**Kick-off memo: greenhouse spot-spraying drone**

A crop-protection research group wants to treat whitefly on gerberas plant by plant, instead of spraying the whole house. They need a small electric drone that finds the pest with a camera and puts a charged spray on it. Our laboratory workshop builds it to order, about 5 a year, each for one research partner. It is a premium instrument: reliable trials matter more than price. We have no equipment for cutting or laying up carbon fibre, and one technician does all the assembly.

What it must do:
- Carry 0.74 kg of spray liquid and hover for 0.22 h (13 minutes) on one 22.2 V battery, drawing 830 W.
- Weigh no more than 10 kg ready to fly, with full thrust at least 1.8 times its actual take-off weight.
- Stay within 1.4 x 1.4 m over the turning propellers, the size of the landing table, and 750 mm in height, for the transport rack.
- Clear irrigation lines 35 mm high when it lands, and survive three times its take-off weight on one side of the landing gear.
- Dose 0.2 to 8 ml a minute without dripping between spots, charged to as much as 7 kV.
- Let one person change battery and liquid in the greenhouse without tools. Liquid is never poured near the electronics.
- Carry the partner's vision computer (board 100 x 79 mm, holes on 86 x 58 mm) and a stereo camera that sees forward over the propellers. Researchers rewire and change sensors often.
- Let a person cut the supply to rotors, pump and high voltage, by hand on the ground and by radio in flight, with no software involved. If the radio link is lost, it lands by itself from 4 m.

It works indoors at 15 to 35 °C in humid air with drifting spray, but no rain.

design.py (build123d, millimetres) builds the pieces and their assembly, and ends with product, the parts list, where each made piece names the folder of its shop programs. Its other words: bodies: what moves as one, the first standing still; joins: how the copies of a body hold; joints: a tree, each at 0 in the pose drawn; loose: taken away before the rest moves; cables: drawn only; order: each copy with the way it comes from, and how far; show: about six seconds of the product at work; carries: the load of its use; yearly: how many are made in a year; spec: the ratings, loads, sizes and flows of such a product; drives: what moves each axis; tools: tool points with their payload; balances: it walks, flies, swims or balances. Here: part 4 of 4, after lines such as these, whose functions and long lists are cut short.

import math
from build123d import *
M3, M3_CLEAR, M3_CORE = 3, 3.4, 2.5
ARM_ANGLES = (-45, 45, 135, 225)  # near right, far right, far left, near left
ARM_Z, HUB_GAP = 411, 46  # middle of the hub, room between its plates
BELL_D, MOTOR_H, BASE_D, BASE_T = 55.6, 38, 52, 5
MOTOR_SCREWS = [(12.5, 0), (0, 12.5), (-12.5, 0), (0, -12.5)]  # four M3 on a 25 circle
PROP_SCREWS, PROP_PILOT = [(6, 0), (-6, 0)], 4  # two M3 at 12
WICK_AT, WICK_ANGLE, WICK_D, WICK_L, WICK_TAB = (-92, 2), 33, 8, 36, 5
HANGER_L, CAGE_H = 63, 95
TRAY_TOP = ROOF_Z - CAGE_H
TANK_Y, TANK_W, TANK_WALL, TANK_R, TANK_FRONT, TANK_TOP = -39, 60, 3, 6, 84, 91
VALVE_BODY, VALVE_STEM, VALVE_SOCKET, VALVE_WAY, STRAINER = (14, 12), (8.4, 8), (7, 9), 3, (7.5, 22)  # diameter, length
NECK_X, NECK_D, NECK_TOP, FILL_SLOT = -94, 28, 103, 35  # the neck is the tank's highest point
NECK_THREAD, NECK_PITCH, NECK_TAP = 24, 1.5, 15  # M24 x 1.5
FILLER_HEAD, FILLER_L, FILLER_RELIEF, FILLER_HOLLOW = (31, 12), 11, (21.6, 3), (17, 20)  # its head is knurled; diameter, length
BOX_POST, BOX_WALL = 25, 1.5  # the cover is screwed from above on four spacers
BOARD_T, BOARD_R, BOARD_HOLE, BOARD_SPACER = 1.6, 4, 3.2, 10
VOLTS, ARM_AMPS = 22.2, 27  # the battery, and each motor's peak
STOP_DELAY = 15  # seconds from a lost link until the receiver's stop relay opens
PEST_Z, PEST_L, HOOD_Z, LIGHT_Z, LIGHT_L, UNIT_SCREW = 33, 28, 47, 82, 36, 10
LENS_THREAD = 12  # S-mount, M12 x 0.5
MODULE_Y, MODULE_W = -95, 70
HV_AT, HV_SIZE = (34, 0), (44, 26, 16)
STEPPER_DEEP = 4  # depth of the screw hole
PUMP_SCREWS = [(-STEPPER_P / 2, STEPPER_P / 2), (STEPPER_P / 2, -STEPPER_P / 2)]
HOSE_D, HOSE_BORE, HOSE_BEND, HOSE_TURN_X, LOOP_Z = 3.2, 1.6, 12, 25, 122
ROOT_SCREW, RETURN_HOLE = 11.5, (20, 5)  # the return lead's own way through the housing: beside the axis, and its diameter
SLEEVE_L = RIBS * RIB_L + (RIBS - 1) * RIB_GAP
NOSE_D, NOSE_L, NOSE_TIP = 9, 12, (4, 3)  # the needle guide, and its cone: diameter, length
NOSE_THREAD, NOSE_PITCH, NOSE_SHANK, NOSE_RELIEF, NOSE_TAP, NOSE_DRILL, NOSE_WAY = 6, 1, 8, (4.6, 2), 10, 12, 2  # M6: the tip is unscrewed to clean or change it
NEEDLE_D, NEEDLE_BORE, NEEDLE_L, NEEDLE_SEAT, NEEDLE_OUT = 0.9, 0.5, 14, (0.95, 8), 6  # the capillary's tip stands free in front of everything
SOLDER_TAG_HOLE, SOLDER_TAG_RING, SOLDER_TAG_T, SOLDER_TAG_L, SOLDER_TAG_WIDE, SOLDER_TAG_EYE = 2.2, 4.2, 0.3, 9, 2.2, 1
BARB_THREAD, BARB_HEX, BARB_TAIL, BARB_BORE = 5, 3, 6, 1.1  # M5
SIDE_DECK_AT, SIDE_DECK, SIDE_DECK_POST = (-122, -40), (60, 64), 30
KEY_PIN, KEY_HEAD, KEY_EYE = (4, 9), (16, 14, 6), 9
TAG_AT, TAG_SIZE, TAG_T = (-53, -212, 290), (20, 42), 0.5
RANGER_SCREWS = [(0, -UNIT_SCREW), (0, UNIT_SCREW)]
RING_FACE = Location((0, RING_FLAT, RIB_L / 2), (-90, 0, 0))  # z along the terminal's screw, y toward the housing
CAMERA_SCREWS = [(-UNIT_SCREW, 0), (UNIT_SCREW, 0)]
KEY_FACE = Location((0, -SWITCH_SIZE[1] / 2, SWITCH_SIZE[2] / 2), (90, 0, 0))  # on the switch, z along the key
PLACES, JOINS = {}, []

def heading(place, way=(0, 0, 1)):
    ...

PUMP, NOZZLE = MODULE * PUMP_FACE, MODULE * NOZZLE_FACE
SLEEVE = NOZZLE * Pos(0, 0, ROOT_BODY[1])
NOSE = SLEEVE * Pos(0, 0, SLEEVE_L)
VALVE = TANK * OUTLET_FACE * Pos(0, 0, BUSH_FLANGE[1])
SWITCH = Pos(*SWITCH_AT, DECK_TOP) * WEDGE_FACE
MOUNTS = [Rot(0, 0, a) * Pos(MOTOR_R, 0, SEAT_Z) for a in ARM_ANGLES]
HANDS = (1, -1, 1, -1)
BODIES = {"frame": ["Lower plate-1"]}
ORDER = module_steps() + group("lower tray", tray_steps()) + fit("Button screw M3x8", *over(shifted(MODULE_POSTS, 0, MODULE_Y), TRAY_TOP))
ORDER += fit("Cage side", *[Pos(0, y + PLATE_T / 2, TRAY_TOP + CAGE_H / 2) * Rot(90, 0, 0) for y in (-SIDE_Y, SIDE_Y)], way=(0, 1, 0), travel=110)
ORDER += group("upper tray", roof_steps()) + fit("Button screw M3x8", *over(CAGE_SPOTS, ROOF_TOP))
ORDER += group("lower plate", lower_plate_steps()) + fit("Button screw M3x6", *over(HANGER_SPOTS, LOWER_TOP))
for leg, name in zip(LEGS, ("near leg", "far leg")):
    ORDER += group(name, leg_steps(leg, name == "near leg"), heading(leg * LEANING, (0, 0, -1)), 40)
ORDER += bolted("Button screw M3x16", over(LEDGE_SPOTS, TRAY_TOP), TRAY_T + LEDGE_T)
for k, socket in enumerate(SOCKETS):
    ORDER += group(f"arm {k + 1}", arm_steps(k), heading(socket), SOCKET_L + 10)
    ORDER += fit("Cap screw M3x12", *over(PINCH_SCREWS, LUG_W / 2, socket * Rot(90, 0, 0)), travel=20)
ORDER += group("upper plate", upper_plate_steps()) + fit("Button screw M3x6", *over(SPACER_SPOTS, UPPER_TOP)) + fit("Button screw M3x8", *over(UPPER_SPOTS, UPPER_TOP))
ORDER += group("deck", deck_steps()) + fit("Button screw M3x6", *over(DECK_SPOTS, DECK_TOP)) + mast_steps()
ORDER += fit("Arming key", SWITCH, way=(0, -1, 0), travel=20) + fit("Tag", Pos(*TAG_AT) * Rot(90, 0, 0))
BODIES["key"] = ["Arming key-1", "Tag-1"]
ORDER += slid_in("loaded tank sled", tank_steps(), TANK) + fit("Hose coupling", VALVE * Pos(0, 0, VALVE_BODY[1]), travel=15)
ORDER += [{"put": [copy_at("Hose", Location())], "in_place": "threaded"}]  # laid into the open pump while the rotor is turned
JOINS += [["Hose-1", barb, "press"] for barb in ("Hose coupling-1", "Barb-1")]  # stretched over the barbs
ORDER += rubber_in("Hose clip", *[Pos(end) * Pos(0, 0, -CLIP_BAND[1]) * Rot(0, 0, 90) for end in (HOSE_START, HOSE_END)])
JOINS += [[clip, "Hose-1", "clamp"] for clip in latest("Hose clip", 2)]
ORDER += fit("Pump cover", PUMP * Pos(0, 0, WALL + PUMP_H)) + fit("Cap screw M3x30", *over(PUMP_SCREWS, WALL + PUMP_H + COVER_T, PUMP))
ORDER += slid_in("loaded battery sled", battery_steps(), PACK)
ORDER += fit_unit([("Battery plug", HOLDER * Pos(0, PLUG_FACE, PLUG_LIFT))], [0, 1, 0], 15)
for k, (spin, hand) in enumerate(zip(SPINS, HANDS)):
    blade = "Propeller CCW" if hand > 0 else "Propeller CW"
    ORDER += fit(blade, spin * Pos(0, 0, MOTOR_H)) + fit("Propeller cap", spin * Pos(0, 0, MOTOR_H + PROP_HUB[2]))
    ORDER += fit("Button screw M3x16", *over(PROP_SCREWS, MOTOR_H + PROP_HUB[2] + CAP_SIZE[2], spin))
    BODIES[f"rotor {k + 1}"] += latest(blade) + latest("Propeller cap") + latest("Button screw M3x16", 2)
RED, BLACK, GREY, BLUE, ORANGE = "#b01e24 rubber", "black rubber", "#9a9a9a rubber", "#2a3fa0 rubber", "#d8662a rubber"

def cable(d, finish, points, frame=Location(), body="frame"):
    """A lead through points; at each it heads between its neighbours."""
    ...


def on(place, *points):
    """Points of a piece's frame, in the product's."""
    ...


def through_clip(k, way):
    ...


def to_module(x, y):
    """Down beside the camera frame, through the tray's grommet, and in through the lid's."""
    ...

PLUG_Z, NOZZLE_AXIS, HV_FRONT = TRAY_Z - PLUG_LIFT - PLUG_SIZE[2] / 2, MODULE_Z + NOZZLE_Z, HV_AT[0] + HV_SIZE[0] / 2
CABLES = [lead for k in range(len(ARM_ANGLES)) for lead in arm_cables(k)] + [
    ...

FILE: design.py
    cable(1.5, BLACK, [(HV_FRONT, MODULE_Y + 10, NOZZLE_AXIS + 8), *on(NOZZLE, (-4, 17, -28), *[(0, RETURN_HOLE[0], z) for z in (-8, 3)], (0, 13, 13)),
                       *on(SLEEVE * RING_FACE, (0, SOLDER_TAG_L - SOLDER_TAG_WIDE / 2, SOLDER_TAG_T))]),
    # the wick's lead, from its shank to the converter's return
    cable(1, BLACK, [tuple((PLACES["Discharge wick"][0] * Pos(0, 0, WICK_L - 14)).position), (-103, -186, 216), (-72, -160, 212), (-30, -140, 208), (-14, -100, 204),
                     *to_module(3, 2.2)[-4:], (-2, -78, 160), (4, -87, 161), (HV_AT[0] - HV_SIZE[0] / 2, MODULE_Y + 6, NOZZLE_AXIS + 4)]),
    # the receiver's two wire aerials
    cable(1.5, BLACK, [(-139, -52, 475), (-149, -50, 481), (-146, -46, 500), (-143, -44, 522)]),
    cable(2.5, GREY, [(-122, -65, 473), (-108, -84, 466), *through_clip(0, 1), (-8, -148, 449), *through_clip(1, -1), (51, -181, 431), (58, -184, 416), (62, -178, 396)]),
    # the arming key's lanyard: a loop through the key's eye and its tag
    cable(4, BLUE, [*on(SWITCH * KEY_FACE, (0, 0, KEY_EYE), (-8, 0, KEY_EYE), (-12, 0, KEY_EYE + 1), (-16, 0, KEY_EYE + 9)), (-37, -132, 483), (-35, -152, 462), (-44, -185, 441), (-56, -200, 412), (-56, -208, 338), (-65, -218, 310),
                    (TAG_AT[0] - 1, TAG_AT[1] - 10, TAG_AT[2] + 2),
                    *[(TAG_AT[0], TAG_AT[1] + y, TAG_AT[2] - 1) for y in (-3, 0, 3)], (TAG_AT[0] + 2, TAG_AT[1] + 9, TAG_AT[2] + 3), (-40, -202, 310),
                    (-50, -204, 338), (-51, -201, 412), (-39, -186, 441), (-29, -152, 462), (-16, -132, 483),
                    *on(SWITCH * KEY_FACE, (16, 0, KEY_EYE + 9), (12, 0, KEY_EYE + 1), (8, 0, KEY_EYE), (0, 0, KEY_EYE))], body="key"),
]

# ---- The product
ANODISED, CARBON, NYLON, GLOSS, CASE = "black anodised", "#202022 plastic", "#26262a plastic", "#1c1c1c plastic", "#18181a plastic"
ALUMINIUM, LAMINATE, STAINLESS = "aluminium 6061-T6", "phenolic laminate", "stainless steel 316"
MOTOR, STEPPER = "brushless outrunner motor 5012, 240 KV, 6S, 27 A, shaft 4", "NEMA stepper motor 14, 35 x 34, D shaft 5, 0.18 N m"
COMPUTER, PEST_CAMERA, LIGHT = "vision computer with cooler and fan, 12 V 25 W", "machine-vision USB camera 29 x 29 with lens, 5 V 3 W", "floodlight with six LEDs, 24 V 8 W, driver and heat sink"
ARMING, XT90 = "remove-before-flight switch with pull-out key, open while the key is in, 30 V 1 A", "XT90 anti-spark plug pair, 90 A, 120 A peak"
COUPLING = "self-closing quick coupling for 1.6 mm hose: push-in tank half with 100-mesh strainer, and elbow plug"


def made(names, material, finish, **more):
    return {name: {"folder": name.lower().replace(" ", "_"), "material": material, "finish": finish, **more} for name in names}


def tapped(spots, z0, z1, d=M3, pitch=0.5, male=False):
    return [{"male": male, "d": d, "pitch": pitch, "from": [x, y, z0], "to": [x, y, z1]} for x, y in spots]


def bought(name, material, finish, grams, **more):
    return {"bought": name, "material": material, "finish": finish, "grams": grams, **more}


def fastener(name):
    return {"bought": name, "material": "stainless steel A2", "finish": "blackened steel"}


PIECES = {
    **made(["Upper plate", "Lower plate", "Controller plate", "Lower tray", "Deck", "Strut", "Skid"], "aluminium 7075-T6", ANODISED),
    **made(["Upper tray", "Cage side", "Brace plate", "Module lid", "Side deck"], LAMINATE, CARBON),
    **made(["Spacer", "Deck post", "Hanger", "Cage post", "Arm socket", "Arm tube", "Motor mount", "Mount clamp", "Propeller cap", "Gear block", "Skid plug", "Mast", "Mast foot"], ALUMINIUM, ANODISED),
    **made(["Cord grip", "Pod", "Tee", "Brace saddle", "Wick holder", "Tank sled", "Battery sled", "Sled guide", "Plug holder", "Controller cover", "Camera frame", "Module housing",
            "Camera bridge", "Camera ramp", "Switch wedge", "Radio holster", "Head shell", "Head face"], "PA12", NYLON),
    **made(["Tank"], "HDPE", "#655e5b plastic", threads=tapped([(NECK_X, 0)], NECK_TOP, NECK_TOP - NECK_TAP, NECK_THREAD, NECK_PITCH)),
    **made(["Filler plug"], "PVC", GLOSS, threads=tapped([(0, 0)], -FILLER_RELIEF[1], -FILLER_L, NECK_THREAD, NECK_PITCH, True)),
    **made(["Nozzle sleeve"], "PVC", GLOSS, threads=tapped([(0, 0)], SLEEVE_L, SLEEVE_L - NOSE_TAP, NOSE_THREAD, NOSE_PITCH)),
    **made(["Needle guide"], "PVC", GLOSS, threads=tapped([(0, 0)], -NOSE_RELIEF[1], -NOSE_SHANK, NOSE_THREAD, NOSE_PITCH, True)),
    **made(["Nozzle root"], "PVC", GLOSS),
    **made(["Pump housing"], "acetal (POM)", GLOSS),
    **made(["Pump rotor"], ALUMINIUM, "aluminium"),
    **made(["Pump cover"], "acrylic", GLOSS),
    **made(["Ring electrode"], STAINLESS, "blackened steel"),
    **made(["Capillary", "Pin electrode"], STAINLESS, "stainless steel"),
    **made(["Sensor frame"], "aluminium 5052-H32", ANODISED),
    **made(["Tag"], "PET", "white plastic"),
    **made(["Battery pad"], "rubber", "black rubber"),
    **made(["Power board", "Spray board"], "FR4", "green plastic"),
    "Motor base": bought(MOTOR, "aluminium 7075", ANODISED, 26, threads=tapped(MOTOR_SCREWS, 0, BASE_T + 1)),
    "Stator core": bought(MOTOR, "electrical steel", "#4d6b4a paint", 58),
    "Stator windings": bought(MOTOR, "copper", "copper", 46),
    "Magnets": bought(MOTOR, "neodymium", "nickel", 24),
    "Flux ring": bought(MOTOR, "steel", "black paint", 26),
    "Bell skirt": bought(MOTOR, "aluminium 7075", "aluminium", 4),
    "Bell crown": bought(MOTOR, "aluminium 7075", "aluminium", 18, threads=tapped(PROP_SCREWS, MOTOR_H, MOTOR_H - 6)),
    "Motor shaft": bought(MOTOR, "stainless steel 420", "ground steel", 9),
    "Shaft clip": bought(MOTOR, "spring steel", "blackened steel", 0.4),
    "Bearing outer ring": bought(MOTOR, "bearing steel 100Cr6", "ground steel", 2.3),
    "Bearing inner ring": bought(MOTOR, "bearing steel 100Cr6", "ground steel", 1.5),
    "Propeller CCW": bought("carbon propeller 22 x 6.6, anticlockwise", "carbon laminate", "#3a3a40 plastic", 52),
    "Propeller CW": bought("carbon propeller 22 x 6.6, clockwise", "carbon laminate", "#3a3a40 plastic", 52),
    "Speed controller": bought("brushless speed controller 6S 40 A with heat sink", "circuit board and aluminium", "#a02020 paint", 14),
    "Battery": bought("lithium-polymer pack 6S, 22.2 V 10 Ah 25C, with 125 A slow fuse, 125 A protection board and thermistor", "pouch cells", "#23233a plastic", 1517),
    "Battery strap": bought("hook-and-loop battery strap 20 x 350", "fabric", "black fabric", 6, flexible=True),
    "Tank strap": bought("hook-and-loop battery strap 20 x 350", "fabric", "black fabric", 6, flexible=True),
    "Tank valve": bought(COUPLING, "PP", GLOSS, 3),
    "Hose coupling": bought(COUPLING, "PP", GLOSS, 1.5),
    "Outlet bush": bought("tank bush for a 12 mm hole in a 3 mm wall, bore 8", "rubber FKM", BLACK, 1.2),
    "Hose clip": bought("spring band clip for 3.2 mm hose", "stainless spring steel 301", "blackened steel", 0.1, flexible=True),
    "Electrode socket": bought("high-voltage socket for a 2 mm pin, 10 kV, in a silicone boot", "silicone", RED, 1.2),
    "Solder tag": bought("solder tag M2, straight", "brass, tinned", "tinned", 0.061),
    "Aerial clip": bought("nylon P-clip 3 mm, 10 wide, M3, black", "PA6", CASE, 0.4),
    "Cable tie": bought("cable tie 2.5 x 100, black", "PA6", CASE, 0.2, flexible=True),
    "Thumb screw": bought("knurled thumb screw M3 x 6, with collar, head 12 x 7.5", "stainless steel A2", "blackened steel", 3.5, threads=tapped([(0, 0)], 0, -6, male=True)),
    "Main plug": bought(XT90, "PA6", "#d8b030 plastic", 8),
    "Battery plug": bought(XT90, "PA6", "#d8b030 plastic", 8),
    "Discharge wick": bought("static discharge wick, 8 mm shank", "carbon-filled nylon", CASE, 3),
    "Pest camera": bought(PEST_CAMERA, "aluminium", ANODISED, 36, threads=tapped(RANGER_SCREWS, 0, 6) + tapped([(0, 0)], PEST_L, PEST_L - 5, LENS_THREAD)),
    "Pest lens": bought(PEST_CAMERA, "aluminium and glass", "aluminium", 12,
                        threads=tapped([(0, 0)], PEST_L, PEST_L - 4, LENS_THREAD, male=True) + tapped([(0, 0)], HOOD_Z, HOOD_Z + 4, LENS_THREAD, male=True)),
    "Lens hood": bought(PEST_CAMERA, "aluminium and glass", ANODISED, 8, threads=tapped([(0, 0)], HOOD_Z, HOOD_Z + 5, LENS_THREAD)),
    "Light": bought(LIGHT, "aluminium", ANODISED, 62, threads=tapped(RANGER_SCREWS, 0, 6)),
    "Light lens": bought(LIGHT, "PC", "clear", 5),
    "Stepper caps": bought(STEPPER, "die-cast aluminium", "aluminium", 32.2, threads=tapped(PUMP_SCREWS + [(x, -y) for x, y in PUMP_SCREWS], 0, -STEPPER_DEEP)),
    "Stepper stator": bought(STEPPER, "laminated steel", "black paint", 134),
    "Stepper leads": bought(STEPPER, "copper wire in pvc", "red plastic", 0.19, flexible=True),
    "Stepper shaft": bought(STEPPER, "stainless steel 303", "ground steel", 3.8),
    "Barb": bought("hose barb M5 for 1.6 mm hose, with sealing face", "PVDF", GLOSS, 0.4, threads=tapped([(0, 0)], 0, -BARB_THREAD, 5, 0.8, True)),
    "Hose": bought("silicone pump hose 1.6 x 3.2 with two stops", "silicone", "black rubber", 4, flexible=True, tube=HOSE_D),
    "High-voltage converter": bought("potted converter 12 V to 2 - 8 kV, set by its trimmer, 0.1 mA, with limiting and bleed resistors", "epoxy", CASE, 32),
    "Rangefinder": bought("laser rangefinder 5 V 0.5 W", "aluminium", ANODISED, 20, threads=tapped(RANGER_SCREWS, 0, 6)),
    "Forward lidar": bought("forward laser distance sensor 5 V 0.7 W", "ABS", CASE, 28,
                            threads=[{"male": False, "d": M3, "pitch": 0.5, "from": [0, side * HUB_GAP / 2, 0], "to": [0, side * (HUB_GAP / 2 - 6), 0]} for side in (-1, 1)]),
    "Damper": bought("silicone ball damper for 7 mm holes", "silicone", "#2a3fa0 rubber", 1.2),
    "Flight controller": bought("flight controller with gyros, accelerometers and barometer, 5 V 2.5 W", "aluminium and ABS", CASE, 73),
    "Computer": bought(COMPUTER, "circuit board", "#1f3326 plastic", 105),
    "Computer cooler": bought(COMPUTER, "aluminium", ANODISED, 70),
    "Regulator": bought("step-down regulator 12 V 5 A with heat sink", "aluminium", "aluminium", 32),
    "Logic supply": bought("step-down regulator 5 V 3 A", "circuit board", "#1f3326 plastic", 10),
    "Receiver": bought(f"radio-control receiver 2.4 GHz 5 V with a fail-safe stop relay, 30 V 1 A, its fail-safe delay set to {STOP_DELAY} seconds", "ABS", "#55555a plastic", 12),
    "Radio": bought("telemetry radio 868 MHz 5 V with whip aerial", "ABS", CASE, 34),
    "Upward camera": bought("global-shutter USB camera with M12 lens, 5 V 1 W", "aluminium", ANODISED, 24, threads=tapped(CAMERA_SCREWS, 0, 6)),
    "Stereo camera": bought("stereo USB camera module 5 V 2 W", "circuit board and glass", "#30363c plastic", 16),
    "Aerial": bought("wireless aerial 2.4 GHz, M6 stud", "ABS", CASE, 9, threads=tapped([(0, 0)], 0, -8, 6, 1, True)),
    "Arming switch": bought(ARMING, "PA6", CASE, 8),
    "Arming key": bought(ARMING, "PA6", "#2a3fa0 plastic", 2),
    "Board standoff": bought("aluminium round spacer M3 x 10, threaded, outside 6", "aluminium", "aluminium", 0.6, threads=tapped([(0, 0)], 0, BOARD_SPACER)),
    "Cover standoff": bought("aluminium round spacer M3 x 25, threaded, outside 6", "aluminium", "aluminium", 1.5, threads=tapped([(0, 0)], 0, BOX_POST)),
    "Motor grommet": bought("rubber grommet for a 12 mm hole, 12 x 8, 3 mm panel", "rubber", BLACK, 1.03, flexible=True),
    "Bundle grommet": bought("open grommet, hole 18, bore 14, groove 2.5", "rubber EPDM", BLACK, 1.4),
    "Tray grommet": bought("open grommet, hole 18, bore 14, groove 2", "rubber EPDM", BLACK, 1.3),
    "Window trim": bought("edge trim, U-section for 1.5 mm sheet, cut 194 long", "rubber EPDM", BLACK, 2.7),
    "Tail trim": bought("edge trim, U-section for 1.5 mm sheet, cut 166 long", "rubber EPDM", BLACK, 2.3),
    "Vent membrane": bought("self-adhesive vent membrane on polyester backing, 10 across, passes air and no water", "PET", "#55555a plastic", 0.02),
    "Side standoff": bought("aluminium round spacer M3 x 30, threaded, outside 6", "aluminium", "aluminium", 1.8, threads=tapped([(0, 0)], 0, SIDE_DECK_POST)),
    "Filler seal": bought("flat gasket 29 x 21.6 x 2", "rubber EPDM", BLACK, 0.7),
    "Sled insert": {"bought": "INSERT M3x4"},
    "Terminal screw": fastener("ISO7045 M2x3"),
    "Roller": {"bought": "BEARING 684"},
    "Roller pin": {"bought": "ISO2338 4x8"},
    "Mount pin": {"bought": "ISO2338 3x6"},
    "Root pin": {"bought": "ISO2338 3x12"},
    "Tapping screw": fastener("TAPPING 2.9x9.5"),
    "Set screw": fastener("ISO4026 M3x4"),
    "Lock nut": fastener("ISO10511 M3"),
    "Aerial nut": fastener("ISO4035 M6"),
    **{f"Button screw M3x{n}": fastener(f"ISO7380 M3x{n}") for n in (6, 8, 10, 12, 16, 25, 30)},
    **{f"Cap screw M3x{n}": fastener(f"ISO4762 M3x{n}") for n in (12, 30, 35)},
}
ROTORS = [f"rotor {k + 1}" for k in range(len(ARM_ANGLES))]
THRUST = 40  # newtons of each rotor at 4400 rpm
LIQUID_KG = 0.74  # a full tank


def spun(turns, pump=0):
    return {**{rotor: hand * 360 * turns for rotor, hand in zip(ROTORS, HANDS)}, "pump": 360 * pump}


product = {
    "name": "Greenhouse spot-spraying drone",
    "yearly": 5,
    "pieces": PIECES,
    "bodies": BODIES,
    "joins": JOINS,
    "joints": [{"name": rotor, "type": "hinge", "on": "frame", "moves": rotor, "at": list(mount.position), "axis": [0, 0, 1]} for rotor, mount in zip(ROTORS, MOUNTS)]
    + [{"name": "pump", "type": "hinge", "on": "frame", "moves": "pump rotor", "at": list(PUMP.position), "axis": heading(PUMP)},
       {"name": "key", "type": "slide", "on": "frame", "moves": "key", "at": list((SWITCH * KEY_FACE).position), "axis": heading(SWITCH * KEY_FACE), "range": [0, 2 * KEY_PIN[1]], "loose": True}],
    "drives": [{"joint": rotor, "by": [f"Stator core-{k + 1}", f"Magnets-{k + 1}"], "rated": 0.7, "peak": 1.05, "speed": 4400 * 6} for k, rotor in enumerate(ROTORS)]
    + [{"joint": "pump", "by": ["Stepper stator-1", "Stepper shaft-1"], "rated": 0.09, "peak": 0.13, "speed": 60 * 6}],
    "tools": [{"on": "Tank-1", "at": [0, TANK_Y, TRAY_TOP + CAGE_H / 2], "payload_kg": LIQUID_KG}],
    "balances": True,
    "carries": [{"on": ["Tank-1"], "newtons": 10 * LIQUID_KG}],
    "cables": CABLES,
    "order": ORDER,
    "show": [{"move": spun(1), "seconds": 1.5}, {"move": spun(4), "seconds": 1.5, "steady": True}, {"light": True, "seconds": 0.2},
             {"move": spun(10, 2), "seconds": 2.5, "steady": True}, {"move": spun(11, 2), "seconds": 1}],
    "spec": {
        "grams": 6500,
        "volts": VOLTS,
        "watts": 830,
        "run_hours": 0.22,
        "flows": [{"of": "water", "bar": 0.3, "in": list(*on(VALVE, (0, 0, -VALVE_STEM[1]))), "out": list(*on(NOSE, (0, 0, NOSE_L - 2))), "bore": NEEDLE_BORE}],
        "loads": [{"on": f"Motor mount-{k + 1}", "newtons": THRUST, "way": [0, 0, 1], "at": list(mount.position)} for k, mount in enumerate(MOUNTS)],
    },
}
